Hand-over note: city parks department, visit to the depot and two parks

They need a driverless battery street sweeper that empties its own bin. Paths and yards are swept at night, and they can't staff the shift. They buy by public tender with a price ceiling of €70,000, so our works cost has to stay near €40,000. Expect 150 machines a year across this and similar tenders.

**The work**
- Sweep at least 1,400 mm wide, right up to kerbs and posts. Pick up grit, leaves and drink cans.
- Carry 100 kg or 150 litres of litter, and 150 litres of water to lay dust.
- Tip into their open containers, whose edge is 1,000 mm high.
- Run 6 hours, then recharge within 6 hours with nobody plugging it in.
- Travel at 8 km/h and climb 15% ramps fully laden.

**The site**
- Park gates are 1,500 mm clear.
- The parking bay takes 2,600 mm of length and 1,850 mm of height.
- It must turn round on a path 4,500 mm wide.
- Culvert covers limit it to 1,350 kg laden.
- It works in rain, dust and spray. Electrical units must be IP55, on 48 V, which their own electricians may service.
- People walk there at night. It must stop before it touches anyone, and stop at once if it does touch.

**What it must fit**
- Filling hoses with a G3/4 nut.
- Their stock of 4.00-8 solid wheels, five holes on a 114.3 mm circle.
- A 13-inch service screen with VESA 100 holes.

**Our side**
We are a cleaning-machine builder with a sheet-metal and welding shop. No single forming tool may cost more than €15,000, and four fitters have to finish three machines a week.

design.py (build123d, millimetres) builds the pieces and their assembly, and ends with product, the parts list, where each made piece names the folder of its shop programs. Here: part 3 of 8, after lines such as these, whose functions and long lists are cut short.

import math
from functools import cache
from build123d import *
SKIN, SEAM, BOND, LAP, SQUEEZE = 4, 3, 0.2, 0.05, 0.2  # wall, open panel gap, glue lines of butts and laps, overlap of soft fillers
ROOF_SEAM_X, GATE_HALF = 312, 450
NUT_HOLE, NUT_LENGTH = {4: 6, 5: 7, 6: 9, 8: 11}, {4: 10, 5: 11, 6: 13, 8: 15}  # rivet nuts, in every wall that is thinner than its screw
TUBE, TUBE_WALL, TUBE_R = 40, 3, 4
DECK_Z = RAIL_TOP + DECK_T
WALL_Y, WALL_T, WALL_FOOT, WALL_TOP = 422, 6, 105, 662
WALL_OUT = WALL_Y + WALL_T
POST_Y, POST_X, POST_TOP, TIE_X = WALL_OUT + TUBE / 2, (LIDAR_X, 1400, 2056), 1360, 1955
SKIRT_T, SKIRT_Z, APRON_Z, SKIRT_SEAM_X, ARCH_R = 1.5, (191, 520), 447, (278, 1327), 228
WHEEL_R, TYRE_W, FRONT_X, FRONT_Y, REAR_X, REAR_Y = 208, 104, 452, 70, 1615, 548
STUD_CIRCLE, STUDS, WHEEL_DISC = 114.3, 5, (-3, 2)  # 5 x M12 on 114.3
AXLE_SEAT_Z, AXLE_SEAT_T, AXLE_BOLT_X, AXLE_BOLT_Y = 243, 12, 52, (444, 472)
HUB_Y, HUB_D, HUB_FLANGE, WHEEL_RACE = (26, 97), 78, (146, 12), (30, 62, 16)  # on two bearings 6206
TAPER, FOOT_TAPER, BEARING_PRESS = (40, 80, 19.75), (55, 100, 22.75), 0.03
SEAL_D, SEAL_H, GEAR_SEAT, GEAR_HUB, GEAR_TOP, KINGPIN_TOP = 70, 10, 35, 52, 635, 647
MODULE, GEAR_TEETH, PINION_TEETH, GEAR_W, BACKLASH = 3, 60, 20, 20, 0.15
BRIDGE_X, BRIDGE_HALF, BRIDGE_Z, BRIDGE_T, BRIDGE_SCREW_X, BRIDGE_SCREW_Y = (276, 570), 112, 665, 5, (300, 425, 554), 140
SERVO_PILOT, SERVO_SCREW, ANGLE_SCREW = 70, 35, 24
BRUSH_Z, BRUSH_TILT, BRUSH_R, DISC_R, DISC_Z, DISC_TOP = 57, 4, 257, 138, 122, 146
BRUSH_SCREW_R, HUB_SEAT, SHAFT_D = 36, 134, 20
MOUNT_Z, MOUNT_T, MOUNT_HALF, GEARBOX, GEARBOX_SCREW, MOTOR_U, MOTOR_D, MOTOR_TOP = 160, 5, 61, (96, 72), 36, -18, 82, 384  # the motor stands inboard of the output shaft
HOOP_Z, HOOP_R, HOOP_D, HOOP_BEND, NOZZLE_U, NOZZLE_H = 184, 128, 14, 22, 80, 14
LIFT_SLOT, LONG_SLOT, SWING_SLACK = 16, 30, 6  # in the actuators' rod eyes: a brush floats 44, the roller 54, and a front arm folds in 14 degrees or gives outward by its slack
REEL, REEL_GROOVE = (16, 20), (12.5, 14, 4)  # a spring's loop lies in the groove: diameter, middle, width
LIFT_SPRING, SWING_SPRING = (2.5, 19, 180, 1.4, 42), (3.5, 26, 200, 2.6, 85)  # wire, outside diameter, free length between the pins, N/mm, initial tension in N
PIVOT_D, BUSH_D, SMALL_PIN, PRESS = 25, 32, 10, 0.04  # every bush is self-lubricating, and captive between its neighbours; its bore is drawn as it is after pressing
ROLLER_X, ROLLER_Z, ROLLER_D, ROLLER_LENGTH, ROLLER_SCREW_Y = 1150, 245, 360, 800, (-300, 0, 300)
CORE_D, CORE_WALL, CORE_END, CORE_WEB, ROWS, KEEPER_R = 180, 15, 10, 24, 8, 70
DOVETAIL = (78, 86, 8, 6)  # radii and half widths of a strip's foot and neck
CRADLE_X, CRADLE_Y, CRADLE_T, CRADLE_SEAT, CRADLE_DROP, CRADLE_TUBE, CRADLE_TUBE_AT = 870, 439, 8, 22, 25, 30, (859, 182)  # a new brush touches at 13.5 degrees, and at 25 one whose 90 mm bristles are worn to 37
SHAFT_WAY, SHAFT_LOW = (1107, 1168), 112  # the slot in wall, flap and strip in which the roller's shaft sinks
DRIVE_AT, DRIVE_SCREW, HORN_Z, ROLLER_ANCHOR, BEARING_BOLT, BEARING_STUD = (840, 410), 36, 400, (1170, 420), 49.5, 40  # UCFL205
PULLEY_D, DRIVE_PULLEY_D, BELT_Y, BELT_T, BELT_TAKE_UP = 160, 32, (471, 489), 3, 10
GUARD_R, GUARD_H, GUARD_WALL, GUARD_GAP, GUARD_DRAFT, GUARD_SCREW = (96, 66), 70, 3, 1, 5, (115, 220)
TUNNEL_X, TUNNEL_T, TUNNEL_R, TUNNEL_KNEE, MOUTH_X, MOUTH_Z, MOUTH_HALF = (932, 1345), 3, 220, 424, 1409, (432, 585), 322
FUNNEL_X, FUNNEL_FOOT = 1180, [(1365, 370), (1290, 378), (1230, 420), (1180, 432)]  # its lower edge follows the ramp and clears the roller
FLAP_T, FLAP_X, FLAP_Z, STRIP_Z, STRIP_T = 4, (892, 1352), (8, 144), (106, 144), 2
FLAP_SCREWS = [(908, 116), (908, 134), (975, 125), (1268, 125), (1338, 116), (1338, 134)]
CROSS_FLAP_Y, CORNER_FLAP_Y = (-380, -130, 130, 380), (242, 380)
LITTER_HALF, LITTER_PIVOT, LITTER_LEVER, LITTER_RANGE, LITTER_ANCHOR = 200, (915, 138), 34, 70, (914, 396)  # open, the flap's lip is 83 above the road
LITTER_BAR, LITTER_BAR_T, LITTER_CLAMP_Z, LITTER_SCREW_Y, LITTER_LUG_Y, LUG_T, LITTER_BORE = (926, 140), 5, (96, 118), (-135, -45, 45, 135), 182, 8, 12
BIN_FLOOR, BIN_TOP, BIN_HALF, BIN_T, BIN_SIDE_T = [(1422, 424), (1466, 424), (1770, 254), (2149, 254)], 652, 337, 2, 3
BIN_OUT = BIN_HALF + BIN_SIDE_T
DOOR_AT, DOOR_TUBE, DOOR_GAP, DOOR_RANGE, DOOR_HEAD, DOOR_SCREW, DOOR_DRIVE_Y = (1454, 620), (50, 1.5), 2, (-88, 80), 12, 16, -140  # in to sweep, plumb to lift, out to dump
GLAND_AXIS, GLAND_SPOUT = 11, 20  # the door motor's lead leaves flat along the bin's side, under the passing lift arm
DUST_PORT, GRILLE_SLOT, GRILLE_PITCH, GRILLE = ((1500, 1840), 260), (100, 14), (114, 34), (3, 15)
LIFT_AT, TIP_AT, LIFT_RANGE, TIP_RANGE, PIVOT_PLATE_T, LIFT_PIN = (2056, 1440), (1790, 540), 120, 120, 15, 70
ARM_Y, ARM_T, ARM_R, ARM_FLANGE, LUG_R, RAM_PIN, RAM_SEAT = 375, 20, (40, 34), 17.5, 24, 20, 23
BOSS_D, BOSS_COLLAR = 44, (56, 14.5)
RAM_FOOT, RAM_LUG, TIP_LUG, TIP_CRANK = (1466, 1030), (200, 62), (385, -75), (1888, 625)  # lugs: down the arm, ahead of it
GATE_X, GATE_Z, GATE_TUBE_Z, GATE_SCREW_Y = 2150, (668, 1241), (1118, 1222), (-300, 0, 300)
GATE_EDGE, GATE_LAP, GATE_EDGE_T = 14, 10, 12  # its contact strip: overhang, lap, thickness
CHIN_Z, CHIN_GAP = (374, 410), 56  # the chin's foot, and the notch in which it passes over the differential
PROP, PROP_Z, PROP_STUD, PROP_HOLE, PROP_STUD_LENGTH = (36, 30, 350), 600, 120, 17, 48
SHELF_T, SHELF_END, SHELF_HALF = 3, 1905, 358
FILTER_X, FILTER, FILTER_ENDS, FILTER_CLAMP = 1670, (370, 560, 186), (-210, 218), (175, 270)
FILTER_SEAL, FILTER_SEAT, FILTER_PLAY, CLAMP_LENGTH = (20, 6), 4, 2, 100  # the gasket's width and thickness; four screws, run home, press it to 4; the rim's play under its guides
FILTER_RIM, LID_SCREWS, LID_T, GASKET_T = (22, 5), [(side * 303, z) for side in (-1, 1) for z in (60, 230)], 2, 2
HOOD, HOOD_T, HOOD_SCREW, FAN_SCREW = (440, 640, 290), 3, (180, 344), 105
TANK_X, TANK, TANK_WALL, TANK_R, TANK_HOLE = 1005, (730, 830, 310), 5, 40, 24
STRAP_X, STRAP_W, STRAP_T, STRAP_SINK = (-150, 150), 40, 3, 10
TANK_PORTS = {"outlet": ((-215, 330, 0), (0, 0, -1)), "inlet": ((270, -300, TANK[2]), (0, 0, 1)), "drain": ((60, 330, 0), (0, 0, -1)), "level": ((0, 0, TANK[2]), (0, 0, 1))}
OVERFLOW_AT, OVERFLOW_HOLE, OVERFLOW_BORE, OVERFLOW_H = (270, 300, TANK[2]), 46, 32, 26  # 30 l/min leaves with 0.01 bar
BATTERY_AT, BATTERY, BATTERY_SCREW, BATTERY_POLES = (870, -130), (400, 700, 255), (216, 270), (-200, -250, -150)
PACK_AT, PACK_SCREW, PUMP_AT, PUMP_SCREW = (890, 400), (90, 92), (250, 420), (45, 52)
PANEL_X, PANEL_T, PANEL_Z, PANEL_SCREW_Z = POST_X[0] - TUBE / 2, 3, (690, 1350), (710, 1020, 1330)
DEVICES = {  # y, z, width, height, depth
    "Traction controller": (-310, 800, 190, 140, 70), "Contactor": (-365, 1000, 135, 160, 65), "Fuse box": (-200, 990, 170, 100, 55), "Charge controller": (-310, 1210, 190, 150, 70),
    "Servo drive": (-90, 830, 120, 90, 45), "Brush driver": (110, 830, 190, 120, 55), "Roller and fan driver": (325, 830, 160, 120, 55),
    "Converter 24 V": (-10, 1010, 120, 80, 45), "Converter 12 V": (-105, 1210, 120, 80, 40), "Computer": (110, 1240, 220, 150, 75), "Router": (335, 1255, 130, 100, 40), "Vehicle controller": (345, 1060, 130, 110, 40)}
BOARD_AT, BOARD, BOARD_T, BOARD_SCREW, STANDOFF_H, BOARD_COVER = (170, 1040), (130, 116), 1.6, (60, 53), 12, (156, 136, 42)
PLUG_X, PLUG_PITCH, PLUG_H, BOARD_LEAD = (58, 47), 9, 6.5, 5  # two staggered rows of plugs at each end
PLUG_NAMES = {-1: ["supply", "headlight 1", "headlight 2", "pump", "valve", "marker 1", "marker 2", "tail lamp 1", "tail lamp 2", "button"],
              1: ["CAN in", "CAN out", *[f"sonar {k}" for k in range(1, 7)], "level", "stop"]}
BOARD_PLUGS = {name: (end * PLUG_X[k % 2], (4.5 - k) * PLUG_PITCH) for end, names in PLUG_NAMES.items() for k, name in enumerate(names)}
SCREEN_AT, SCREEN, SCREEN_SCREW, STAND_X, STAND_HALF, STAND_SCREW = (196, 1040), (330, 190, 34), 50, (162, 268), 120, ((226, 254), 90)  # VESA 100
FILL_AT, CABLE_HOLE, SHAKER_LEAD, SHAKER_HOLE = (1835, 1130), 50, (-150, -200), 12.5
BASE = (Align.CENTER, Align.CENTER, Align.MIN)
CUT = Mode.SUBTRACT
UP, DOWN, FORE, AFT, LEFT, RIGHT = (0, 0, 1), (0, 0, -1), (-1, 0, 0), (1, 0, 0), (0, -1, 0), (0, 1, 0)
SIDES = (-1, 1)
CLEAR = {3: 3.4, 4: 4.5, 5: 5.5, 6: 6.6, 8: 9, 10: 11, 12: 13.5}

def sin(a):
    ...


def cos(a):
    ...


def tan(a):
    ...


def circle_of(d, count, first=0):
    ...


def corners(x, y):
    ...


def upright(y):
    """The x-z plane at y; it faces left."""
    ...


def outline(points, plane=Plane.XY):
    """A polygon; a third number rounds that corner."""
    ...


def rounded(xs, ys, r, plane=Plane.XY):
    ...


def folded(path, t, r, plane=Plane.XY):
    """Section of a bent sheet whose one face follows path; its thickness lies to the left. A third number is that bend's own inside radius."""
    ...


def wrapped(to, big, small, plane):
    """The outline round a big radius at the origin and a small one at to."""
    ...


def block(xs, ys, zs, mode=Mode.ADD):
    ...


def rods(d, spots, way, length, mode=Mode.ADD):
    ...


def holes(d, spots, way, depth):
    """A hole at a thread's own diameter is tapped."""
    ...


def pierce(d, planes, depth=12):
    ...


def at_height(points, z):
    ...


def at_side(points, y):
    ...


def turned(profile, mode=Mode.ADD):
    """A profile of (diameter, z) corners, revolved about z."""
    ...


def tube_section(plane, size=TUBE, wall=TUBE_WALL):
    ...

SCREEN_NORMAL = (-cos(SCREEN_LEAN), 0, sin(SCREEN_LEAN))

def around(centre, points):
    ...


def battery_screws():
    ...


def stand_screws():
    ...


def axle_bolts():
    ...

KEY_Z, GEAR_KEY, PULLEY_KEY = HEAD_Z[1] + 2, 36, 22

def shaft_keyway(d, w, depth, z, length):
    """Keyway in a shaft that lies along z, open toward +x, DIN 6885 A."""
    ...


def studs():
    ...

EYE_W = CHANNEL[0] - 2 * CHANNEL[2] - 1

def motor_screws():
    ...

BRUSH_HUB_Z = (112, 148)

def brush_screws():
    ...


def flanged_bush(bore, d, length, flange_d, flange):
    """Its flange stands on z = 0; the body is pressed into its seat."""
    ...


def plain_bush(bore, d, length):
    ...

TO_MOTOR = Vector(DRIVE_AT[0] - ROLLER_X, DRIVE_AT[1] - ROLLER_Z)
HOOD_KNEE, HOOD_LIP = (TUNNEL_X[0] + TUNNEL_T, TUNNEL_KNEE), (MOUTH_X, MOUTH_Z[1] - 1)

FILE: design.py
def make_tunnel_hood():
    """Guides the litter up over the roller and back to the bin's mouth; it and the ramp end just inside the opening."""
    with BuildPart() as hood:
        extrude(folded([(HOOD_KNEE[0], WALL_FOOT), (*HOOD_KNEE, TUNNEL_R), HOOD_LIP], TUNNEL_T, TUNNEL_T, Plane.XZ), WALL_Y, both=True)
        holes(NUT_HOLE[5], [(TUNNEL_X[0], side * y, sum(STRIP_Z) / 2) for side in SIDES for y in CORNER_FLAP_Y], AFT, TUNNEL_T)
    return hood.part


def make_tunnel_ramp():
    with BuildPart() as ramp:
        extrude(folded([(TUNNEL_X[1] + TUNNEL_T, WALL_FOOT), (TUNNEL_X[1] + TUNNEL_T, 330), (MOUTH_X, MOUTH_Z[0] - 1)], TUNNEL_T, TUNNEL_T, Plane.XZ), WALL_Y, both=True)
        holes(NUT_HOLE[5], [(TUNNEL_X[1], y, sum(STRIP_Z) / 2) for y in CROSS_FLAP_Y], AFT, TUNNEL_T)
    return ramp.part


FUNNEL_Y = MOUTH_HALF + 2
FUNNEL_ANGLE = math.degrees(math.atan2(WALL_Y - FUNNEL_Y, MOUTH_X - FUNNEL_X))


def make_funnel_plate():
    """Leads what the roller's end throws from the side wall into the mouth; its rear edge is x = 0."""
    slope = (HOOD_LIP[1] - HOOD_KNEE[1]) / (HOOD_LIP[0] - HOOD_KNEE[0])
    top = [(x, HOOD_LIP[1] - 0.6 - (MOUTH_X - x) * slope) for x in (FUNNEL_X, MOUTH_X)]
    with BuildPart() as plate:
        extrude(outline([((x - MOUTH_X) / cos(FUNNEL_ANGLE), z) for x, z in [(MOUTH_X, MOUTH_Z[0] + 6), *FUNNEL_FOOT, *top]], Plane.XZ), TUNNEL_T, dir=RIGHT)
    return plate.part


def mouth_opening():
    return rounded((-MOUTH_HALF, MOUTH_HALF), MOUTH_Z, 10, Plane.YZ)


def make_mouth_frame():
    with BuildPart() as frame:
        extrude(rounded((-WALL_Y, WALL_Y), (MOUTH_Z[0] - 30, WALL_TOP), 0, Plane.YZ), TUNNEL_T, dir=AFT)
        extrude(mouth_opening(), TUNNEL_T, dir=AFT, mode=CUT)
    return frame.part


SEAL_T = 15  # the bin presses both foam seals to 10


def make_mouth_seal():
    with BuildPart() as seal:
        extrude(rounded((-BIN_OUT - 12, BIN_OUT + 12), (MOUTH_Z[0] - 26, WALL_TOP - 2), 10, Plane.YZ), SEAL_T, dir=AFT)
        extrude(mouth_opening(), SEAL_T, dir=AFT, mode=CUT)
    return seal.part


def shaft_notch():
    """Where the shaft of a worn roller lies."""
    front, back, top = SHAFT_WAY[0], SHAFT_WAY[0] + PIVOT_D + 9, FLAP_Z[1] + 2
    return outline([(front + 3, top), (front, SHAFT_LOW, 13), (back, SHAFT_LOW, 13), (back + 9, top)], Plane.XZ)


def make_side_flap():
    with BuildPart() as flap:
        extrude(outline([(FLAP_X[0] + 38, FLAP_Z[0]), (FLAP_X[1], FLAP_Z[0]), (FLAP_X[1], FLAP_Z[1]), (FLAP_X[0], FLAP_Z[1]), (FLAP_X[0], STRIP_Z[0]), (FLAP_X[0] + 38, STRIP_Z[0] - 24)], Plane.XZ), FLAP_T, dir=RIGHT)
        extrude(shaft_notch(), FLAP_T, dir=RIGHT, mode=CUT)
        holes(CLEAR[6], at_side(FLAP_SCREWS, 0), RIGHT, FLAP_T)
    return flap.part


def make_side_strip():
    with BuildPart() as strip:
        extrude(rounded(FLAP_X, STRIP_Z, 2, Plane.XZ), STRIP_T, dir=RIGHT)
        extrude(shaft_notch(), STRIP_T, dir=RIGHT, mode=CUT)
        holes(CLEAR[6], at_side(FLAP_SCREWS, 0), RIGHT, STRIP_T)
    return strip.part


def cross_flap(ys, zs, t, screws, height=sum(STRIP_Z) / 2, hole=CLEAR[5]):
    with BuildPart() as flap:
        extrude(rounded(ys, zs, 2, Plane.YZ), t, dir=AFT)
        holes(hole, [(0, y, height) for y in screws], AFT, t)
    return flap.part


def make_cross_flap():
    return cross_flap((2 - WALL_Y, WALL_Y - 2), FLAP_Z, FLAP_T, CROSS_FLAP_Y)


def make_cross_strip():
    return cross_flap((2 - WALL_Y, WALL_Y - 2), STRIP_Z, STRIP_T, CROSS_FLAP_Y)


def make_corner_flap():
    return cross_flap((LITTER_HALF + 2, WALL_Y - 2), FLAP_Z, FLAP_T, CORNER_FLAP_Y)


def make_corner_strip():
    return cross_flap((LITTER_HALF + 2, WALL_Y - 2), STRIP_Z, STRIP_T, CORNER_FLAP_Y)


LITTER_LEVER_Y, LITTER_SCREW_Z = LITTER_LUG_Y - 0.5 - LUG_T, sum(LITTER_CLAMP_Z) / 2
LITTER_TIP = (-LITTER_LEVER * cos(LITTER_RANGE / 2), -LITTER_LEVER * sin(LITTER_RANGE / 2))


def make_litter_flap():
    """Closes the lane between the second brushes; it swings forward and up to let cans and leaves in to the roller."""
    return cross_flap((-LITTER_HALF, LITTER_HALF), (FLAP_Z[0], LITTER_CLAMP_Z[1]), FLAP_T, LITTER_SCREW_Y, LITTER_SCREW_Z)


def make_litter_strip():
    return cross_flap((-LITTER_HALF, LITTER_HALF), LITTER_CLAMP_Z, STRIP_T, LITTER_SCREW_Y, LITTER_SCREW_Z)


def make_litter_bar():
    half = LITTER_LEVER_Y + LUG_T
    return cross_flap((-half, half), (LITTER_CLAMP_Z[0], LITTER_BAR[1]), LITTER_BAR_T, LITTER_SCREW_Y, LITTER_SCREW_Z, 5)


def make_litter_lever():
    """Drawn about the flap's pivot."""
    back = LITTER_BAR[0] - LITTER_PIVOT[0]
    with BuildPart() as lever:
        extrude(outline([(back, -17), (back, 11, 4), (-7, 11, 10), (-43, -16, 9), (-30, -34, 9), (-6, -17, 4)], Plane.XZ), LUG_T, dir=RIGHT)
        holes(LITTER_BORE, [(0, 0, 0)], RIGHT, LUG_T)
        holes(8, at_side([LITTER_TIP], 0), RIGHT, LUG_T)
    return lever.part


def make_litter_bush():
    return plain_bush(SMALL_PIN, LITTER_BORE, LUG_T)


def make_litter_lug():
    back = TUNNEL_X[0] - LITTER_PIVOT[0]
    with BuildPart() as lug:
        extrude(outline([(back, -12), (back, 24), (-12, 12, 11), (-12, -12, 11)], Plane.XZ), LUG_T, dir=RIGHT)
        holes(8, [(0, 0, 0)], RIGHT, LUG_T)
    return lug.part


def make_litter_bracket():
    """Stands on the hood's upright face, and carries the flap's actuator."""
    back = TUNNEL_X[0] - LITTER_ANCHOR[0]
    with BuildPart() as bracket:
        extrude(outline([(back, -190), (back, -132), (13, 13, 12), (-13, 13, 12), (-13, -170, 20)], Plane.XZ), LUG_T, dir=RIGHT)
        holes(8, [(0, 0, 0)], RIGHT, LUG_T)
    return bracket.part


# ---------------------------------------------------------------- Bin and lift

ARM_WAY, ARM_LENGTH = (Vector(TIP_AT) - Vector(LIFT_AT)).normalized(), math.dist(TIP_AT, LIFT_AT)
ARM_FRONT = [(RAM_LUG[0] + LUG_R, ARM_R[0]), (ARM_LENGTH + ARM_R[1], ARM_R[1])]  # the ends of its leading edge


def on_arm(down, ahead):
    """A point (x, z) so far down the lift arm from its pivot, and so far ahead of it."""
    spot = Vector(LIFT_AT) + ARM_WAY * down + Vector(ARM_WAY.Y, -ARM_WAY.X) * ahead
    return spot.X, spot.Y


def make_bin_floor():
    """Its lip is folded down, to carry two contact strips and to bear on the mouth's seal."""
    chin = BIN_FLOOR[0][0] + BIN_T
    with BuildPart() as floor:
        extrude(folded([(chin, CHIN_Z[0]), (chin, BIN_FLOOR[0][1], BIN_T), *BIN_FLOOR[1:], (BIN_FLOOR[-1][0], BIN_TOP - BIN_T)], BIN_T, 12, Plane.XZ), BIN_HALF, both=True)
        block((chin - BIN_T, chin), (-CHIN_GAP, CHIN_GAP), CHIN_Z, CUT)
    return floor.part


def dust_port(grow=0):
    (front, back), half = DUST_PORT
    return rounded((front - grow, back + grow), (-half - grow, half + grow), 15 + grow)


def make_bin_top():
    with BuildPart() as top:
        extrude(rounded((BIN_FLOOR[0][0], BIN_FLOOR[-1][0]), (-BIN_HALF, BIN_HALF), 0), BIN_T, dir=UP)
        with BuildSketch():  # the grille keeps leaves and paper off the filter
            with Locations((sum(DUST_PORT[0]) / 2, 0)):
                with GridLocations(*GRILLE_PITCH, *GRILLE):
                    SlotOverall(*GRILLE_SLOT)
        extrude(amount=BIN_T, mode=CUT)
    return top.part


TRUNNION_D, TRUNNION_Y, CRANK_D, CRANK_H, CRANK_T = 56, (330, ARM_Y - ARM_FLANGE - 0.5), 48, 30, 12


def door_screws():
    return [(DOOR_AT[0] + side * DOOR_SCREW, DOOR_AT[1]) for side in SIDES]


def make_bin_side():
    (front, lip), (sill, _), (knee, low), (back, _) = BIN_FLOOR
    with BuildPart() as side:
        extrude(outline([(front, lip - 4), (sill - 1, lip - 4, 8), (knee - 1, low - 4, 18), (back + 3, low - 4, 17), (back + 3, BIN_TOP), (front, BIN_TOP)], Plane.XZ), BIN_SIDE_T, dir=RIGHT)
        holes(TRUNNION_D + 0.4, at_side([TIP_AT], 0), RIGHT, BIN_SIDE_T)
        holes(CLEAR[5], at_side(door_screws(), 0), RIGHT, BIN_SIDE_T)
        holes(CLEAR[12], at_side([DOOR_AT], 0), RIGHT, BIN_SIDE_T)  # for the door motor's gland
    return side.part


DOOR_HALF, DOOR_BORE = BIN_HALF - DOOR_HEAD - 0.5, DOOR_TUBE[0] - 2 * DOOR_TUBE[1]


def make_door_tube():
    """The door's hinge, along z; the motor lies inside it."""
    with BuildPart() as tube:
        turned([(DOOR_BORE, -DOOR_HALF), (DOOR_TUBE[0], -DOOR_HALF), (DOOR_TUBE[0], DOOR_HALF), (DOOR_BORE, DOOR_HALF)])
        holes(CLEAR[5], [(0, 0, DOOR_DRIVE_Y)], AFT, DOOR_TUBE[0])
    return tube.part


def make_door_leaf():
    half, low = BIN_HALF - DOOR_GAP, BIN_FLOOR[0][1] + BIN_T + DOOR_GAP - DOOR_AT[1]
    with BuildPart() as leaf:
        extrude(rounded((-half, half), (low, -DOOR_TUBE[0] / 2), 2, Plane.YZ), BIN_T / 2, both=True)
    return leaf.part


def make_trunnion():
    length = TRUNNION_Y[1] - TRUNNION_Y[0]
    with BuildPart() as boss:
        turned([(0, 0), (TRUNNION_D, 0), (TRUNNION_D, length - 1), (TRUNNION_D - 2, length), (0, length)])
        holes(20, [(0, 0, 0)], UP, length)
    return boss.part


def make_tip_crank():
    with BuildPart() as boss:
        turned([(0, 0), (CRANK_D, 0), (CRANK_D, CRANK_H - 1), (CRANK_D - 2, CRANK_H), (0, CRANK_H)])
        holes(16, [(0, 0, 0)], UP, CRANK_H)
    return boss.part


def make_crank_plate():
    """Takes the tip cylinder's push from the crank to the trunnion, past the thin side."""
    with BuildPart() as plate:
        extrude(wrapped(Vector(TIP_CRANK) - Vector(TIP_AT), TRUNNION_D, CRANK_D / 2 + 9, Plane.XZ), CRANK_T, dir=RIGHT)
        holes(TRUNNION_D + 0.4, [(0, 0, 0)], RIGHT, CRANK_T)
        holes(CRANK_D + 0.4, [(TIP_CRANK[0] - TIP_AT[0], 0, TIP_CRANK[1] - TIP_AT[1])], RIGHT, CRANK_T)
    return plate.part


def make_lift_arm():
    (top, foot), (ram, ram_out), (tip, tip_out) = ARM_R, RAM_LUG, TIP_LUG
    horn = (GATE_TUBE_Z[0] - TUBE / 2 - 6, GATE_TUBE_Z[1] + TUBE / 2 + 6)
    behind = lambda z: (on_arm(0, -top)[0] + (z - on_arm(0, -top)[1]) * ARM_WAY.X / ARM_WAY.Y, z)
    with BuildPart() as arm:
        extrude(outline([(*on_arm(-top, top), top - 0.5), (*on_arm(ram - LUG_R, top), 6), (*on_arm(ram - LUG_R, ram_out + LUG_R), LUG_R - 0.5), (*on_arm(ram + LUG_R, ram_out + LUG_R), LUG_R - 0.5), (*on_arm(*ARM_FRONT[0]), 6),
                         (*on_arm(*ARM_FRONT[1]), foot - 0.5), (*on_arm(ARM_LENGTH + foot, -foot), foot - 0.5), (*on_arm(tip + LUG_R, -top), 6), (*on_arm(tip + LUG_R, tip_out - LUG_R), LUG_R - 0.5),
                         (GATE_X - 90, horn[0], 20), (GATE_X, horn[0]), (GATE_X, horn[1]), (*behind(horn[1]), 20), (*on_arm(-top, -top), top - 0.5)], Plane.XZ), ARM_T, dir=RIGHT)
        holes(BOSS_D + 0.4, at_side([LIFT_AT, TIP_AT], 0), RIGHT, ARM_T)
        holes(RAM_SEAT, at_side([on_arm(*RAM_LUG), on_arm(*TIP_LUG)], 0), RIGHT, ARM_T)
    return arm.part


def make_arm_tube():
    with BuildPart() as tube:
        extrude(tube_section(Plane.XZ), ARM_Y, both=True)
        holes(NUT_HOLE[6], [(TUBE / 2, y, 0) for y in GATE_SCREW_Y], FORE, TUBE_WALL)
    return tube.part


def make_arm_boss():
    collar, high = BOSS_COLLAR
    with BuildPart() as boss:  # welded into the arm
        turned([(BUSH_D, -ARM_T), (BOSS_D - 2, -ARM_T), (BOSS_D, 1 - ARM_T), (BOSS_D, 0), (collar, 0), (collar, high), (BUSH_D + 1, high), (BUSH_D, high - 0.5)])
    return boss.part


def make_arm_bush():
    return flanged_bush(PIVOT_D, BUSH_D, ARM_T + BOSS_COLLAR[1], 44, ARM_FLANGE - BOSS_COLLAR[1])


def make_ram_bush():
    return plain_bush(RAM_PIN, RAM_SEAT, ARM_T)


def gate_screws():
    return [(y, z) for z in GATE_TUBE_Z for y in GATE_SCREW_Y]


def make_rear_cover():
    half = GATE_HALF - SEAM - 1 - GATE_EDGE
    with BuildPart() as cover:
        extrude(folded([(-35, -half), (BIN_T, -half), (BIN_T, half), (-35, half)], BIN_T, BIN_T, Plane.XY.offset(GATE_Z[0])), GATE_Z[1] - GATE_Z[0], dir=UP)
        holes(CLEAR[6], [(0, y, z) for y, z in gate_screws()], AFT, BIN_T)
    return cover.part


def make_service_prop():
    """Laid over a lift cylinder's rod while someone works under the raised bin; it is kept on its side on the right rear post, with its wing nuts in the open."""
    width, depth, length = PROP
    with BuildPart() as prop:
        extrude(folded([(-width / 2, depth), (-width / 2, 0), (width / 2, 0), (width / 2, depth)], PANEL_T, PANEL_T), length / 2, both=True)
        holes(CLEAR[6], [(-width / 2, PROP_HOLE, side * PROP_STUD) for side in SIDES], AFT, width)
    return prop.part

# ---------------------------------------------------------------- Filter, tank and electrical mounts

def make_filter_shelf():
    front, wing = POST_X[1] + TUBE / 2 + 2, 1700
    half = [(MOUTH_X, WALL_Y), (front, WALL_Y), (front, WALL_OUT - 2), (wing, WALL_OUT - 2), (wing + 50, SHELF_HALF, 20), (SHELF_END, SHELF_HALF, 8)]
    with BuildPart() as shelf:
        extrude(outline([(x, -y, *r) for x, y, *r in half] + half[::-1]), SHELF_T, dir=UP)
        extrude(dust_port(), SHELF_T, dir=UP, mode=CUT)
        holes(NUT_HOLE[5], at_height(around((FILTER_X, 0), corners(*HOOD_SCREW)), 0), UP, SHELF_T)
    return shelf.part


def make_dust_seal():
    with BuildPart() as seal:
        extrude(dust_port(22), SEAL_T, dir=DOWN)
        extrude(dust_port(), SEAL_T, dir=DOWN, mode=CUT)
    return seal.part


def make_filter_gasket():
    width, t = FILTER_SEAL
    with BuildPart() as gasket:  # glued under the filter, round the dust port
        extrude(dust_port(width), t, dir=DOWN)
        extrude(dust_port(), t, dir=DOWN, mode=CUT)
    return gasket.part


def fan_screws():
    return circle_of(2 * FAN_SCREW, 4, 45)


def make_filter_hood():
    half, toe, under = HOOD[1] / 2, HOOD_SCREW[1] + 12, HOOD[2] - HOOD_T
    with BuildPart() as hood:
        extrude(folded([(-toe, 0), (-half, 0), (-half, under), (half, under), (half, 0), (toe, 0)], HOOD_T, HOOD_T, Plane.YZ), HOOD[0] / 2, both=True)
        holes(CLEAR[5], at_height(corners(*HOOD_SCREW), 0), UP, HOOD_T)
        holes(150, [(0, 0, under)], UP, HOOD_T)
        holes(NUT_HOLE[5], at_height(fan_screws(), under), UP, HOOD_T)
        holes(NUT_HOLE[8], at_height(corners(*FILTER_CLAMP), under), UP, HOOD_T)
        holes(SHAKER_HOLE, [(*SHAKER_LEAD, under)], UP, HOOD_T)
    return hood.part


def make_hood_end():
    half, under = HOOD[1] / 2, HOOD[2] - HOOD_T
    with BuildPart() as end:
        extrude(outline([(-half, 0), (half, 0), (half, under, HOOD_T + 0.5), (-half, under, HOOD_T + 0.5)], Plane.YZ), HOOD_T / 2, both=True)
    return end.part


GUIDE_Z = FILTER_SEAL[1] + FILTER_RIM[1] + FILTER_PLAY


def make_filter_guide():
    """Centres the filter over the port as it is slid in from the rear."""
    with BuildPart() as guide:
        extrude(rounded((-FILTER[0] / 2, FILTER[0] / 2), (FILTER[1] / 2 + 2, HOOD[1] / 2), 2), HOOD_T, dir=UP)
    return guide.part


def hood_frame(t, hole, foot):
    """The rim of the hood's rear opening, through which the filter and its shaker pass."""
    half, under, jamb, head = HOOD[1] / 2, HOOD[2] - HOOD_T, FILTER[1] / 2 + 6, FILTER[2] + 68
    with BuildPart() as frame:
        extrude(outline([(-half, foot), (-jamb, foot), (-jamb, head, 6), (jamb, head, 6), (jamb, foot), (half, foot), (half, under, HOOD_T + 0.5), (-half, under, HOOD_T + 0.5)], Plane.YZ), t, dir=AFT)
        holes(hole, [(0, y, z) for y, z in LID_SCREWS], AFT, t)
    return frame.part


def make_hood_frame():
    return hood_frame(HOOD_T, NUT_HOLE[5], GUIDE_Z)


def make_lid_gasket():
    return hood_frame(GASKET_T, CLEAR[5], 0)


def make_filter_lid():
    half = HOOD[1] / 2 + HOOD_T
    with BuildPart() as lid:
        extrude(outline([(-half, 0), (half, 0), (half, HOOD[2], 6), (-half, HOOD[2], 6)], Plane.YZ), LID_T, dir=AFT)
        holes(CLEAR[5], [(0, y, z) for y, z in LID_SCREWS], AFT, LID_T)
    return lid.part


@cache
def tank_body(inset=0):
    """Drafted both ways from its parting, with two channels for the straps and two that stiffen its floor."""
    length, width, height = TANK
    draft = height / 2 * tan(2)
    with BuildPart() as tank:
        for z in (inset, height / 2, height - inset):
            shrink = inset + draft * abs(z - height / 2) / (height / 2)
            with BuildSketch(Plane.XY.offset(z)):
                RectangleRounded(length - 2 * shrink, width - 2 * shrink, TANK_R + 20 - shrink)
        loft(ruled=True)
        fillet(tank.edges().group_by(Axis.Z)[0] + tank.edges().group_by(Axis.Z)[-1], TANK_R - inset)
        floor, half = height - STRAP_SINK - inset, STRAP_W / 2 + 0.1 + inset * tan(15)
        for x in STRAP_X:
            for z, out in ((floor, 20), (height - floor, -20)):
                extrude(outline([(x - half, z), (x + half, z), (x + half + 20 / tan(30), z + out), (x - half - 20 / tan(30), z + out)], Plane.XZ), width, both=True, mode=CUT)
    return tank.part


def make_water_tank():
    with BuildPart() as tank:
        add(tank_body())
        add(tank_body(TANK_WALL), mode=CUT)
        pierce(TANK_HOLE, [Plane(spot, z_dir=way) for spot, way in TANK_PORTS.values()])
        pierce(OVERFLOW_HOLE, [Plane(OVERFLOW_AT)])
    return tank.part


def make_tank_strap():
    half, toe, under = TANK[1] / 2 + 0.2, POST_Y + 14, TANK[2] - STRAP_SINK
    with BuildPart() as strap:
        extrude(folded([(-toe, 0), (-half, 0), (-half, under, 12), (half, under, 12), (half, 0), (toe, 0)], STRAP_T, STRAP_T, Plane.YZ), STRAP_W / 2, both=True)
        holes(CLEAR[6], [(0, side * POST_Y, 0) for side in SIDES], UP, STRAP_T)
    return strap.part


def device_screws(name):
    """Its ears stand above and below it."""
    y, z, _, height, _ = DEVICES[name]
    return [(y, z + side * (height / 2 + 9)) for side in SIDES]


def panel_screws():
    return [(side * POST_Y, z) for side in SIDES for z in PANEL_SCREW_Z]


def cover_screws():
    return [(BOARD_AT[0], BOARD_AT[1] + side * (BOARD_COVER[1] / 2 + 14)) for side in SIDES]


def make_electrics_panel():
    spots = lambda points: [(0, y, z) for y, z in points]
    with BuildPart() as panel:
        extrude(rounded((-POST_Y - TUBE / 2, POST_Y + TUBE / 2), PANEL_Z, 10, Plane.YZ), PANEL_T, dir=FORE)
        holes(CLEAR[6], spots(panel_screws()), FORE, PANEL_T)
        holes(NUT_HOLE[5], spots([spot for name in DEVICES for spot in device_screws(name)] + cover_screws()), FORE, PANEL_T)
        holes(4.2, spots(around(BOARD_AT, corners(*BOARD_SCREW))), FORE, PANEL_T)
    return panel.part


def make_io_board():
    with BuildPart() as board:
        extrude(rounded((-BOARD[0] / 2, BOARD[0] / 2), (-BOARD[1] / 2, BOARD[1] / 2), 0), BOARD_T, dir=UP)
        holes(3.2, at_height(corners(*BOARD_SCREW), 0), UP, BOARD_T)
    return board.part


def make_board_cover():
    length, width, height = BOARD_COVER
    half, toe = width / 2, width / 2 + 22
    with BuildPart() as cover:
        extrude(folded([(-toe, 0), (-half, 0), (-half, height), (half, height), (half, 0), (toe, 0)], SKIRT_T, SKIRT_T, Plane.YZ), length / 2, both=True)
        holes(CLEAR[5], [(0, side * (half + 14), 0) for side in SIDES], UP, SKIRT_T)
    return cover.part


BOARD_SEAL_T = 10


def make_board_seal():
    """Closes an end of the board's cover; each lead fills a hole of its own."""
    _, width, height = BOARD_COVER
    with BuildPart() as seal:
        extrude(outline([(-width / 2, 0, 2), (width / 2, 0, 2), (width / 2, height, 2), (-width / 2, height, 2)], Plane.YZ), BOARD_SEAL_T / 2, both=True)
        holes(BOARD_LEAD, [(-BOARD_SEAL_T / 2, BOARD_PLUGS[name][1], STANDOFF_H - PANEL_T + PLUG_H) for name in PLUG_NAMES[1]], AFT, BOARD_SEAL_T)
    return seal.part


SCREEN_PLANE = Plane((SCREEN_AT[0], 0, SCREEN_AT[1]), x_dir=LEFT, z_dir=SCREEN_NORMAL)


def make_screen_stand():
    top, knee = (SCREEN_PLANE.from_local_coords((0, up, 0)) for up in (80, -110))
    with BuildPart() as stand:
        extrude(folded([(top.X, top.Z), (knee.X, knee.Z), (STAND_X[0], DECK_Z), (STAND_X[1], DECK_Z)], PANEL_T, PANEL_T, Plane.XZ), STAND_HALF, both=True)
        holes(CLEAR[6], at_height(stand_screws(), DECK_Z), UP, PANEL_T)
        pierce(CLEAR[4], [Plane(SCREEN_PLANE.from_local_coords(spot), z_dir=SCREEN_PLANE.z_dir) for spot in corners(SCREEN_SCREW, SCREEN_SCREW)])
    return stand.part


# ---------------------------------------------------------------- Bought: wheels and axle

def make_tyre():
    """4.00-8 solid; z points outward."""
    d, half = 2 * WHEEL_R, TYRE_W / 2
    wall = [(d, half - 2, 9), (d - 60, half), (d - 84, half), (d - 88, half - 2), (250, half - 3), (238, half - 12), (206, half - 12)]
    with BuildPart() as tyre:
        turned([(p[0], -p[1], *p[2:]) for p in wall[::-1]] + wall)
    return tyre.part


def make_rim():
    lip, (back, face) = TYRE_W / 2 - 12, WHEEL_DISC
    with BuildPart() as rim:
        turned([(HUB_D + 0.5, back), (198, back), (198, -lip, 4), (214, -lip - 6, 4), (236, -lip - 6), (236, -lip), (206, -lip), (206, lip), (236, lip), (236, lip + 6, 2), (214, lip + 6, 4), (198, lip, 4),
                (198, 20), (186, 16, 3), (182, face, 4), (HUB_D + 12, face), (HUB_D + 6, face + 8), (HUB_D + 0.5, face + 8)])
        holes(12.5, at_height(studs(), back), UP, face - back)
    return rim.part


AXLE_END, AXLE_MOTOR = 492, (-135, -18)


def make_axle_housing():
    """Differential, 23:1 gearbox, 3 kW motor, encoder and brake; its origin is the middle of the axle."""
    x, z = AXLE_MOTOR
    pad = AXLE_SEAT_Z - WHEEL_R
    with BuildPart() as axle:
        rods(60, [(0, -AXLE_END, 0)], RIGHT, 2 * AXLE_END)
        add(Rot(X=90) * Solid.make_sphere(82))
        rods(168, [(0, -12, 0)], RIGHT, 24)
        rods(150, [(x, -40, z)], RIGHT, 80)
        block((x, 0), (-38, 38), (z - 55, 55))
        rods(140, [(x, -250, z)], RIGHT, 210)
        rods(148, [(x, y, z) for y in range(-230, -60, 30)], RIGHT, 8)
        rods(110, [(x, -305, z)], RIGHT, 55)
        rods(24, [(x, -305, z + 25)], LEFT, 14)
        for side in SIDES:
            block((-70, 70), (side * (WALL_OUT + 2), side * (AXLE_BOLT_Y[1] + 14)), (pad - 12, pad))
            holes(CLEAR[10], [(bx, side * by, pad) for bx, by in axle_bolts()], DOWN, 12)
        holes(30.1, [(0, -AXLE_END, 0)], RIGHT, 2 * AXLE_END)
    return axle.part


def make_half_shaft():
    """With its drum and five M12 studs; z points outward from the middle of the axle."""
    face = REAR_Y + WHEEL_DISC[0]
    with BuildPart() as shaft:
        turned([(0, 20), (30, 20), (30, AXLE_END + 0.5), (160, AXLE_END + 0.5), (160, face - 6), (148, face), (HUB_D, face), (HUB_D, face + 10), (HUB_D - 14, face + 10), (HUB_D - 18, face + 2), (0, face + 2)])
        rods(12, at_height(studs(), face), UP, 19)
    return shaft.part


def plain_ring(bore, d, height):
    with BuildPart() as part:
        turned([(bore, 0), (d, 0), (d, height), (bore, height)])
    return part.part


def wheel_bearing_ring(seat, corner, play):
    """A ring of the 6206; the balls are drawn as one rib on the inner ring."""
    width = WHEEL_RACE[2]
    race = [(40.4, 0), (40.4, 4 - play), (54, 4 - play), (54, width - 4 + play), (40.4, width - 4 + play), (40.4, width)]
    with BuildPart() as part:
        turned([(seat + corner, width), (seat, width - 1), (seat, 1), (seat + corner, 0), *[(d + 2 * play, z) for d, z in race]])
    return part.part


def make_wheel_bearing_inner():
    return wheel_bearing_ring(WHEEL_RACE[0], 2, 0)


def make_wheel_bearing_outer():
    return wheel_bearing_ring(WHEEL_RACE[1], -2, 0.03)


def taper_cone(bore, d, width):
    with BuildPart() as cone:  # its thrust face is z = 0
        turned([(bore, 2), (bore + 4, 0), (d - 11, 0), (d - 11, 3.5), (d - 20, width - 2), (bore, width - 2)])
    return cone.part


def taper_cup(_, d, width):
    with BuildPart() as cup:
        turned([(d - 10.9, 3.75), (d, 3.75), (d, width), (d - 19.9, width), (d - 19.9, width - 2)])
    return cup.part


def make_kingpin_cone():
    return taper_cone(*TAPER)


def make_kingpin_cup():
    return taper_cup(*TAPER)


def make_kingpin_foot_cone():
    return taper_cone(*FOOT_TAPER)


def make_kingpin_foot_cup():
    return taper_cup(*FOOT_TAPER)


def make_kingpin_seal():
    return plain_ring(SEAL_D, FOOT_TAPER[1], SEAL_H)


def make_grease_nipple():
    with BuildPart() as nipple:  # DIN 71412 A
        add(hex_nut(2, 7, 3))
        turned([(0, -BRIDGE_T), (6, -BRIDGE_T), (6, 0), (4.5, 0), (4.5, 6), (6.5, 7.5), (4, 10), (0, 10)])
    return nipple.part


def make_kingpin_nut():
    with BuildPart() as nut:
        add(plain_ring(30, 45, 9))
        with PolarLocations(22.5, 4):
            Box(4, 5, 9, align=BASE, mode=CUT)
    return nut.part


def parallel_key(w, h, length, sunk, d):
    with BuildPart() as key:
        extrude(shaft_keyway(d, w, sunk, 0, length), h, dir=AFT)
    return key.part


def make_gear_key():
    return parallel_key(10, 8, GEAR_KEY, 5, GEAR_SEAT)


def make_pulley_key():
    return parallel_key(8, 7, PULLEY_KEY, 4, PIVOT_D)


def make_angle_magnet():
    with BuildPart() as magnet:
        Cylinder(5, 3, align=BASE)
    return magnet.part


def make_angle_sensor():
    with BuildPart() as sensor:
        extrude(rounded((-16, 16), (-ANGLE_SCREW - 7, ANGLE_SCREW + 7), 7), 4, dir=UP)
        rods(32, [(0, 0, 0)], UP, 20)
        rods(24, [(0, 0, 0)], DOWN, BRIDGE_Z - KINGPIN_TOP - 5)
        rods(12, [(0, 0, 20)], UP, 10)
        holes(CLEAR[4], [(0, side * ANGLE_SCREW, 0) for side in SIDES], UP, 4)
    return sensor.part


# ---------------------------------------------------------------- Bought: motors, actuators and cylinders

def keyed_shaft(inside, shoulder, length):
    """A 20 mm output shaft with its 6 mm key, pointing down from the motor's face."""
    with BuildPart() as shaft:
        turned([(0, inside), (25, inside), (25, -shoulder), (SHAFT_D - 0.02, -shoulder), (SHAFT_D - 0.02, -shoulder - length), (0, -shoulder - length)])
        block((0, SHAFT_D / 2 + 2.5), (-2.99, 2.99), (-shoulder - 2, -shoulder - length + 2))
        holes(8, [(0, 0, -shoulder - length)], UP, 20)
    return shaft.part


def make_steering_servo():
    with BuildPart() as servo:
        extrude(rounded((-45, 45), (-45, 45), 8), 10, dir=UP)
        rods(SERVO_PILOT - 0.03, [(0, 0, 0)], DOWN, 4)
        rods(80, [(0, 0, 10)], UP, 95)
        extrude(rounded((-30, 30), (-30, 30), 6, Plane.XY.offset(105)), 165, dir=UP)
        block((30, 48), (-14, 14), (215, 250))
        holes(CLEAR[8], at_height(corners(SERVO_SCREW, SERVO_SCREW), 0), UP, 10)
        holes(25.1, [(0, 0, -4)], UP, 45)
    return servo.part


def make_steering_output():
    return keyed_shaft(40.9, BRIDGE_Z - GEAR_TOP, GEAR_W + 3.5)


def make_brush_motor():
    half, height, top = GEARBOX[0] / 2, GEARBOX[1], MOTOR_TOP - MOUNT_Z
    with BuildPart() as motor:
        extrude(rounded((MOTOR_U - half, MOTOR_U + half), (-half, half), 6), height, dir=UP)
        rods(40, [(0, 0, 0)], DOWN, 4)
        rods(MOTOR_D, [(MOTOR_U, 0, height)], UP, top - height)
        rods(MOTOR_D + 3, [(MOTOR_U, 0, top)], DOWN, 12)
        fillet(motor.edges().sort_by(Axis.Z)[-1], 4)
        rods(14, [(MOTOR_U + 4 - MOTOR_D / 2, 0, top - 24)], FORE, 14)
        holes(6, at_height(motor_screws(), 0), UP, 14)
        holes(25.1, [(0, 0, -4)], UP, 45)
    return motor.part


def make_brush_shaft():
    return keyed_shaft(40.9, MOUNT_Z - BRUSH_HUB_Z[1], BRUSH_HUB_Z[1] - BRUSH_HUB_Z[0] - 0.5)


def make_side_brush():
    """A moulded disc with a cone of bristles, which are drawn as one skirt."""
    with BuildPart() as brush:
        turned([(36.5, DISC_Z), (2 * DISC_R - 50, DISC_Z), (2 * BRUSH_R - 60, 0), (2 * BRUSH_R, 0), (2 * DISC_R - 5, DISC_Z - 1), (2 * DISC_R, DISC_Z + 1), (2 * DISC_R - 24, DISC_TOP, 12),
                (180, DISC_TOP, 6), (160, HUB_SEAT), (36.5, HUB_SEAT)])
        holes(CLEAR[8], at_height(brush_screws(), DISC_Z), UP, HUB_SEAT - DISC_Z)
    return brush.part


def make_nozzle():
    with BuildPart() as nozzle:
        block((-8, 22), (-8, 8), (0, NOZZLE_H))
        rods(8, [(20, 0, 7)], AFT, 22)
        rods(11, [(40, 0, 9)], (1, 0, -1), 16)
        rods(7, [(14, -20, 7)], RIGHT, 40)
        holes(CLEAR[5], [(0, 0, 0)], UP, NOZZLE_H)
    return nozzle.part


def eye(d, width, bore=SMALL_PIN):
    rods(d, [(0, -width / 2, 0)], RIGHT, width)
    holes(bore, [(0, -width / 2, 0)], RIGHT, width)


def actuator_case(eye_w, tube, length, rod, motor):
    """Its rear eye is the origin, and it pushes along x; the motor lies on top."""
    axis = (tube + motor) / 2 + 2
    with BuildPart() as case:
        extrude(rounded((-18, 18), (-tube / 2 - 1, axis + motor / 2), 8, Plane.YZ.offset(17)), 32, dir=AFT)
        rods(tube, [(20, 0, 0)], AFT, length - 20)
        rods(motor, [(40, 0, axis)], AFT, 95)
        rods(10, [(135, 0, axis)], AFT, 6)
        block((6, 18), (-9, 9), (-9, 9))
        eye(24, eye_w)
        holes(rod + 0.1, [(36, 0, 0)], AFT, length)
    return case.part


def actuator_rod(eye_w, rod, length, slot=0):
    """Its eye is a slot that runs from the origin back toward the case, so that the pin is held one way only."""
    with BuildPart() as part:
        rods(rod, [(-7 - slot, 0, 0)], FORE, length - 7 - slot)
        for width, mode in ((24, Mode.ADD), (SMALL_PIN, CUT)):
            with BuildSketch(Plane.XZ):
                with Locations((-slot / 2, 0)):
                    SlotOverall(width + slot, width)
            extrude(amount=eye_w / 2, both=True, mode=mode)
    return part.part


def make_lift_actuator():
    return actuator_case(EYE_W, 26, 185, 18, 30)


def make_lift_actuator_rod():
    return actuator_rod(EYE_W, 18, 170, LIFT_SLOT)


def make_long_actuator():
    return actuator_case(24, 32, 185, 20, 34)


def make_long_actuator_rod():
    return actuator_rod(24, 20, 180, LONG_SLOT)


def make_flap_actuator_rod():
    with BuildPart() as part:
        rods(18, [(-7, 0, 0)], FORE, 163)
        eye(24, EYE_W)
    return part.part


def tension_spring(size, ends):
    """Stretched along x from one reel to the other; its coils are drawn as a tube."""
    wire, d, *_ = size
    length, loop = (Vector(ends[1]) - Vector(ends[0])).length, (d - wire) / 2
    centre = loop - wire / 2 - REEL_GROOVE[0] / 2
    start = centre + loop - wire / 4
    with BuildPart() as spring:
        rods(d, [(start, 0, 0)], AFT, length - 2 * start)
        holes(d - 2 * wire, [(start + wire, 0, 0)], AFT, length - 2 * (start + wire))
        for x in (centre, length - centre):
            add(Solid.make_torus(loop, wire / 2, Plane((x, 0, 0), x_dir=UP, z_dir=RIGHT)))
    return spring.part


def make_lift_spring():
    """Carries 54 N of a head's 102, so that the brush rides on the road with the rest."""
    return tension_spring(LIFT_SPRING, LIFT_SPRINGS[0][:2])


def make_swing_spring():
    """Holds a front arm out with 16 N m; a wall beside the hoop folds it in with 62 N, or 100 N at a friction of 0.3."""
    return tension_spring(SWING_SPRING, SWING_SPRINGS[0][:2])


def door_end():
    """Head and journal at either end of the door's tube; the bin's side is z = 0."""
    turned([(0, 0), (DOOR_TUBE[0] - 2, 0), (DOOR_TUBE[0] - 2, DOOR_HEAD), (DOOR_BORE - 0.4, DOOR_HEAD), (DOOR_BORE - 0.4, DOOR_HEAD + 19), (DOOR_BORE - 2.4, DOOR_HEAD + 20), (0, DOOR_HEAD + 20)])
    holes(5, [(side * DOOR_SCREW, 0, 0) for side in SIDES], UP, DOOR_HEAD)


DOOR_MOTOR_LENGTH = BIN_HALF - DOOR_DRIVE_Y - 21


def make_door_motor():
    with BuildPart() as motor:
        door_end()
        rods(45, [(0, 0, DOOR_HEAD)], UP, DOOR_MOTOR_LENGTH - DOOR_HEAD)
        holes(12.1, [(0, 0, DOOR_MOTOR_LENGTH)], DOWN, 30)
        holes(12, [(0, 0, 0)], UP, DOOR_HEAD)
    return motor.part


def make_door_drive():
    with BuildPart() as drive:  # the motor's output, with its adapter for the tube
        turned([(0, -20), (DOOR_BORE - 0.2, -20), (DOOR_BORE - 0.2, 20), (12, 20), (12, 50.9), (0, 50.9)])
        holes(5, [(DOOR_BORE / 2, 0, 0)], FORE, 15)
    return drive.part


def make_door_idler():
    with BuildPart() as idler:
        door_end()
    return idler.part


def make_door_gland():
    with BuildPart() as gland:
        add(hex_nut(6.2, 17, 4))
        turned([(0, -DOOR_HEAD), (12, -DOOR_HEAD), (12, 0), (15, 0), (15, GLAND_AXIS + 8, 1), (0, GLAND_AXIS + 8)])
        rods(13, [(0, 0, GLAND_AXIS)], AFT, GLAND_SPOUT)
        holes(9, [(0, 0, GLAND_AXIS + 5)], DOWN, 2 * GLAND_SPOUT)
        holes(8, [(0, 0, GLAND_AXIS)], AFT, GLAND_SPOUT / 2)
        holes(6.2, [(0, 0, GLAND_AXIS)], AFT, GLAND_SPOUT)
    return gland.part


CLEVIS_W = 50


def clevis(way):
    """A fork over a 20 mm lug, with its back toward way."""
    rods(44, [(0, -CLEVIS_W / 2, 0)], RIGHT, CLEVIS_W)
    block((0, way * 52), (-CLEVIS_W / 2, CLEVIS_W / 2), (-21, 21))
    block((-37, 37), (-ARM_T / 2 - 0.5, ARM_T / 2 + 0.5), (-30, 30), CUT)
    holes(RAM_PIN, [(0, -CLEVIS_W / 2, 0)], RIGHT, CLEVIS_W)


def cylinder_barrel(length, ports):
    """40 mm bore, with its load-holding valve and two G1/4 ports."""
    with BuildPart() as barrel:
        clevis(1)
        rods(50, [(50, 0, 0)], AFT, length - 50)
        block((62, 112), (-16, 16), (0, ports * 46))
        rods(10, [(100, 0, ports * 33)], AFT, length - 140)
        block((length - 50, length - 26), (-12, 12), (0, ports * 40))
        holes(40, [(66, 0, 0)], AFT, length - 82)
        holes(25.1, [(66, 0, 0)], AFT, length)
    return barrel.part


def make_lift_cylinder():
    return cylinder_barrel(474, -1)


def make_tip_cylinder():
    return cylinder_barrel(340, 1)


def piston_rod(length):
    """It bottoms as the bin closes on its seals."""
    rods(25, [(-40, 0, 0)], FORE, length - 40)
    rods(39.9, [(-length, 0, 0)], AFT, 22)


def make_lift_piston():
    with BuildPart() as rod:
        clevis(-1)
        piston_rod(462)
    return rod.part


def make_tip_piston():
    with BuildPart() as rod:
        piston_rod(377)
        rods(25, [(-14, 0, 0)], FORE, 30)
        eye(42, 29, RAM_PIN)
    return rod.part


def make_roller_motor():
    """Its face is z = 0, and its shaft points up."""
    with BuildPart() as motor:
        extrude(rounded((-47, 47), (-47, 47), 9), 16, dir=DOWN)
        rods(104, [(0, 0, -16)], DOWN, 170)
        rods(16, [(0, 0, -186)], DOWN, 10)
        holes(8, at_height(corners(DRIVE_SCREW, DRIVE_SCREW), 0), DOWN, 15)
        holes(14.1, [(0, 0, 0)], DOWN, 60)
    return motor.part


def make_roller_motor_shaft():
    with BuildPart() as shaft:
        rods(13.98, [(0, 0, -59.9)], UP, 59.9 + BELT_Y[1] + 15 - CRADLE_Y)
        block((6, 8), (-7, 7), (BELT_Y[1] - CRADLE_Y, 80), CUT)
    return shaft.part


def make_belt():
    """About the roller's axis."""
    with BuildPart() as belt:
        for grow, mode in ((BELT_T, Mode.ADD), (0, CUT)):
            extrude(wrapped(TO_MOTOR, PULLEY_D / 2 + grow, DRIVE_PULLEY_D / 2 + grow, upright(BELT_Y[0])), BELT_Y[1] - BELT_Y[0], dir=RIGHT, mode=mode)
    return belt.part


def make_guard_spacer():
    with BuildPart() as spacer:
        with BuildSketch():
            RegularPolygon(5, 6, major_radius=False)
        extrude(amount=GUARD_H)
        rods(6, [(0, 0, 0)], DOWN, CRADLE_T)
        holes(6, [(0, 0, GUARD_H)], DOWN, 14)
    return spacer.part


def brush_row(play, tip):
    """Section of a bristle strip that points along x, with its dovetail foot."""
    foot, neck, wide, narrow = DOVETAIL
    half = [(foot - play, wide + play), (neck, narrow + play), (tip, narrow + play)]
    return outline([(x, -y) for x, y in half] + half[::-1])


ROW_ANGLES = [(k + 0.5) * 360 / ROWS - 90 for k in range(ROWS // 2)]
KEEPERS = [(KEEPER_R * cos(angle), KEEPER_R * sin(angle)) for angle in ROW_ANGLES]  # a washer laps the foot of each strip


def make_roller_core():
    """One of two half shells, hollow between its webs; its grooves are open at the left end."""
    end = -ROLLER_LENGTH / 2
    webs = [end + CORE_WEB / 2, *ROLLER_SCREW_Y, CORE_END - end - CORE_WEB / 2]
    with BuildPart() as core:
        turned([(PIVOT_D, end), (CORE_D, end), (CORE_D, CORE_END - end), (PIVOT_D, CORE_END - end)])
        for near, far in zip(webs, webs[1:]):
            holes(CORE_D - 2 * CORE_WALL, [(0, 0, near + CORE_WEB / 2)], UP, far - near - CORE_WEB)
        split(bisect_by=Plane.YZ.offset(0.5))
        for angle in ROW_ANGLES:
            extrude(brush_row(0.1, CORE_D).moved(Rot(Z=angle)), ROLLER_LENGTH / 2, both=True, mode=CUT)
        holes(CLEAR[6], [(0, 0, y) for y in ROLLER_SCREW_Y], AFT, CORE_D)
        holes(11, [(30, 0, y) for y in ROLLER_SCREW_Y], AFT, CORE_D)
        holes(8, at_height(KEEPERS, end), UP, 20)
    return core.part


def make_roller_brush():
    """One of eight strips. Turned to the bottom, each slides out to the left through the wall's slot, once the side flap is off; its bristles are drawn solid."""
    with BuildPart() as strip:
        extrude(brush_row(0, ROLLER_D / 2 - 0.2), ROLLER_LENGTH / 2, both=True)
    return strip.part


def make_flange_bearing():
    with BuildPart() as housing:  # UCFL205: 130 x 68, holes 16 on 99
        extrude(outline([(-65, -11, 12), (0, -36.5, 34), (65, -11, 12), (65, 11, 12), (0, 36.5, 34), (-65, 11, 12)]), 13, dir=UP)
        rods(64, [(0, 0, 0)], UP, 27)
        holes(16, [(side * BEARING_BOLT, 0, 0) for side in SIDES], UP, 13)
        holes(34.1, [(0, 0, 0)], UP, 27)
    return housing.part


INSERT_SCREW_Z = 31.5


def make_bearing_insert():
    with BuildPart() as insert:
        turned([(PIVOT_D, 2), (34, 2), (34, 36), (PIVOT_D, 36)])
        holes(6, [(0, 0, INSERT_SCREW_Z)], AFT, 20)
    return insert.part


def make_fan():
    with BuildPart() as fan:
        turned([(146, 0), (2 * FAN_SCREW + 24, 0), (2 * FAN_SCREW + 24, 4), (160, 4), (160, 30), (186, 30), (186, 110), (110, 110), (110, 230, 8), (0, 230), (0, 150), (16.1, 150), (16.1, 106), (178, 106), (178, 34), (146, 34)])
        block((-170, -60), (-32, 32), (36, 104))
        block((-170, -58), (-29, 29), (39, 101), CUT)
        for y in range(-20, 21, 10):  # finger guard
            block((-170, -167), (y - 1, y + 1), (36, 104))
        holes(178, [(0, 0, 34)], UP, 72)
        rods(16, [(0, 0, 230)], UP, 10)
        holes(CLEAR[5], at_height(fan_screws(), 0), UP, 4)
    return fan.part


def make_impeller():
    with BuildPart() as impeller:
        turned([(0, 100), (170, 100), (170, 103), (16, 103), (16, 149.9), (0, 149.9)])
        with Locations((0, 0, 38)):
            with PolarLocations(66, 12):
                Box(40, 2, 62, rotation=(0, 0, 35), align=BASE)
    return impeller.part


# ---------------------------------------------------------------- Bought: air, water and power

def make_filter():
    length, width, height = FILTER
    with BuildPart() as element:
        block((-length / 2, length / 2), (-width / 2, width / 2), (0, height))
        block(FILTER_ENDS, (-width / 2 - FILTER_RIM[0], width / 2 + FILTER_RIM[0]), (0, FILTER_RIM[1]))
        for k in range(-6, 7):
            block((k * 26 - 4, k * 26 + 4), (20 - width / 2, width / 2 - 20), (0, height - 20), CUT)
        holes(5, [(-150, -140 + side * 40, height) for side in SIDES], DOWN, 12)
    return element.part


def make_shaker():
    with BuildPart() as shaker:
        block((-25, 25), (-50, 50), (0, 5))
        rods(50, [(0, -30, 29)], RIGHT, 60)
        holes(CLEAR[5], [(0, side * 40, 0) for side in SIDES], UP, 5)
    return shaker.part


def make_battery():
    length, width, height = BATTERY
    with BuildPart() as battery:
        extrude(rounded((-length / 2, length / 2), (-width / 2, width / 2), 10), height, dir=UP)
        block((-BATTERY_SCREW[0] - 12, BATTERY_SCREW[0] + 12), (-BATTERY_SCREW[1] - 25, BATTERY_SCREW[1] + 25), (0, 4))
        rods(30, [(length / 2, y, 200) for y in BATTERY_POLES], AFT, 18)
        for x in (-110, 110):
            block((x - 50, x + 50), (-width / 2 - 22, -width / 2), (150, 166))
            block((x - 38, x + 38), (-width / 2 - 14, -width / 2), (150, 166), CUT)
        holes(CLEAR[8], at_height(battery_screws(), 0), UP, 4)
    return battery.part


def make_power_pack():
    x, y = PACK_SCREW
    with BuildPart() as pack:
        block((-x - 14, x + 14), (-y - 12, y + 12), (0, 5))
        block((-60, 30), (-65, 65), (0, 150))
        rods(116, [(-60, 0, 80)], FORE, 160)
        rods(140, [(30, 0, 80)], AFT, 220)
        rods(36, [(190, 0, 145)], UP, 22)
        rods(44, [(-170, 50, 80)], RIGHT, 50)  # the motor's start contactor
        rods(32, [(-15, 65, 115)], RIGHT, 50)  # hand pump, with the socket for its lever
        rods(18, [(-15, 102, 115)], UP, 60)
        rods(26, [(-15, 65, 60)], RIGHT, 30)  # hand valve, which chooses up or down
        for dx in (-38, 8):
            block((dx - 18, dx + 18), (-60, 60), (150, 190))
        holes(CLEAR[6], at_height(corners(x, y), 0), UP, 5)
    return pack.part


def make_water_pump():
    x, y = PUMP_SCREW
    with BuildPart() as pump:
        block((-x - 10, x + 10), (-y - 10, y + 10), (0, 4))
        rods(70, [(-85, 0, 38)], AFT, 120)
        block((35, 85), (-36, 36), (2, 80))
        rods(18, [(60, y, 80) for y in (-20, 20)], UP, 20)
        holes(CLEAR[6], at_height(corners(x, y), 0), UP, 4)
    return pump.part
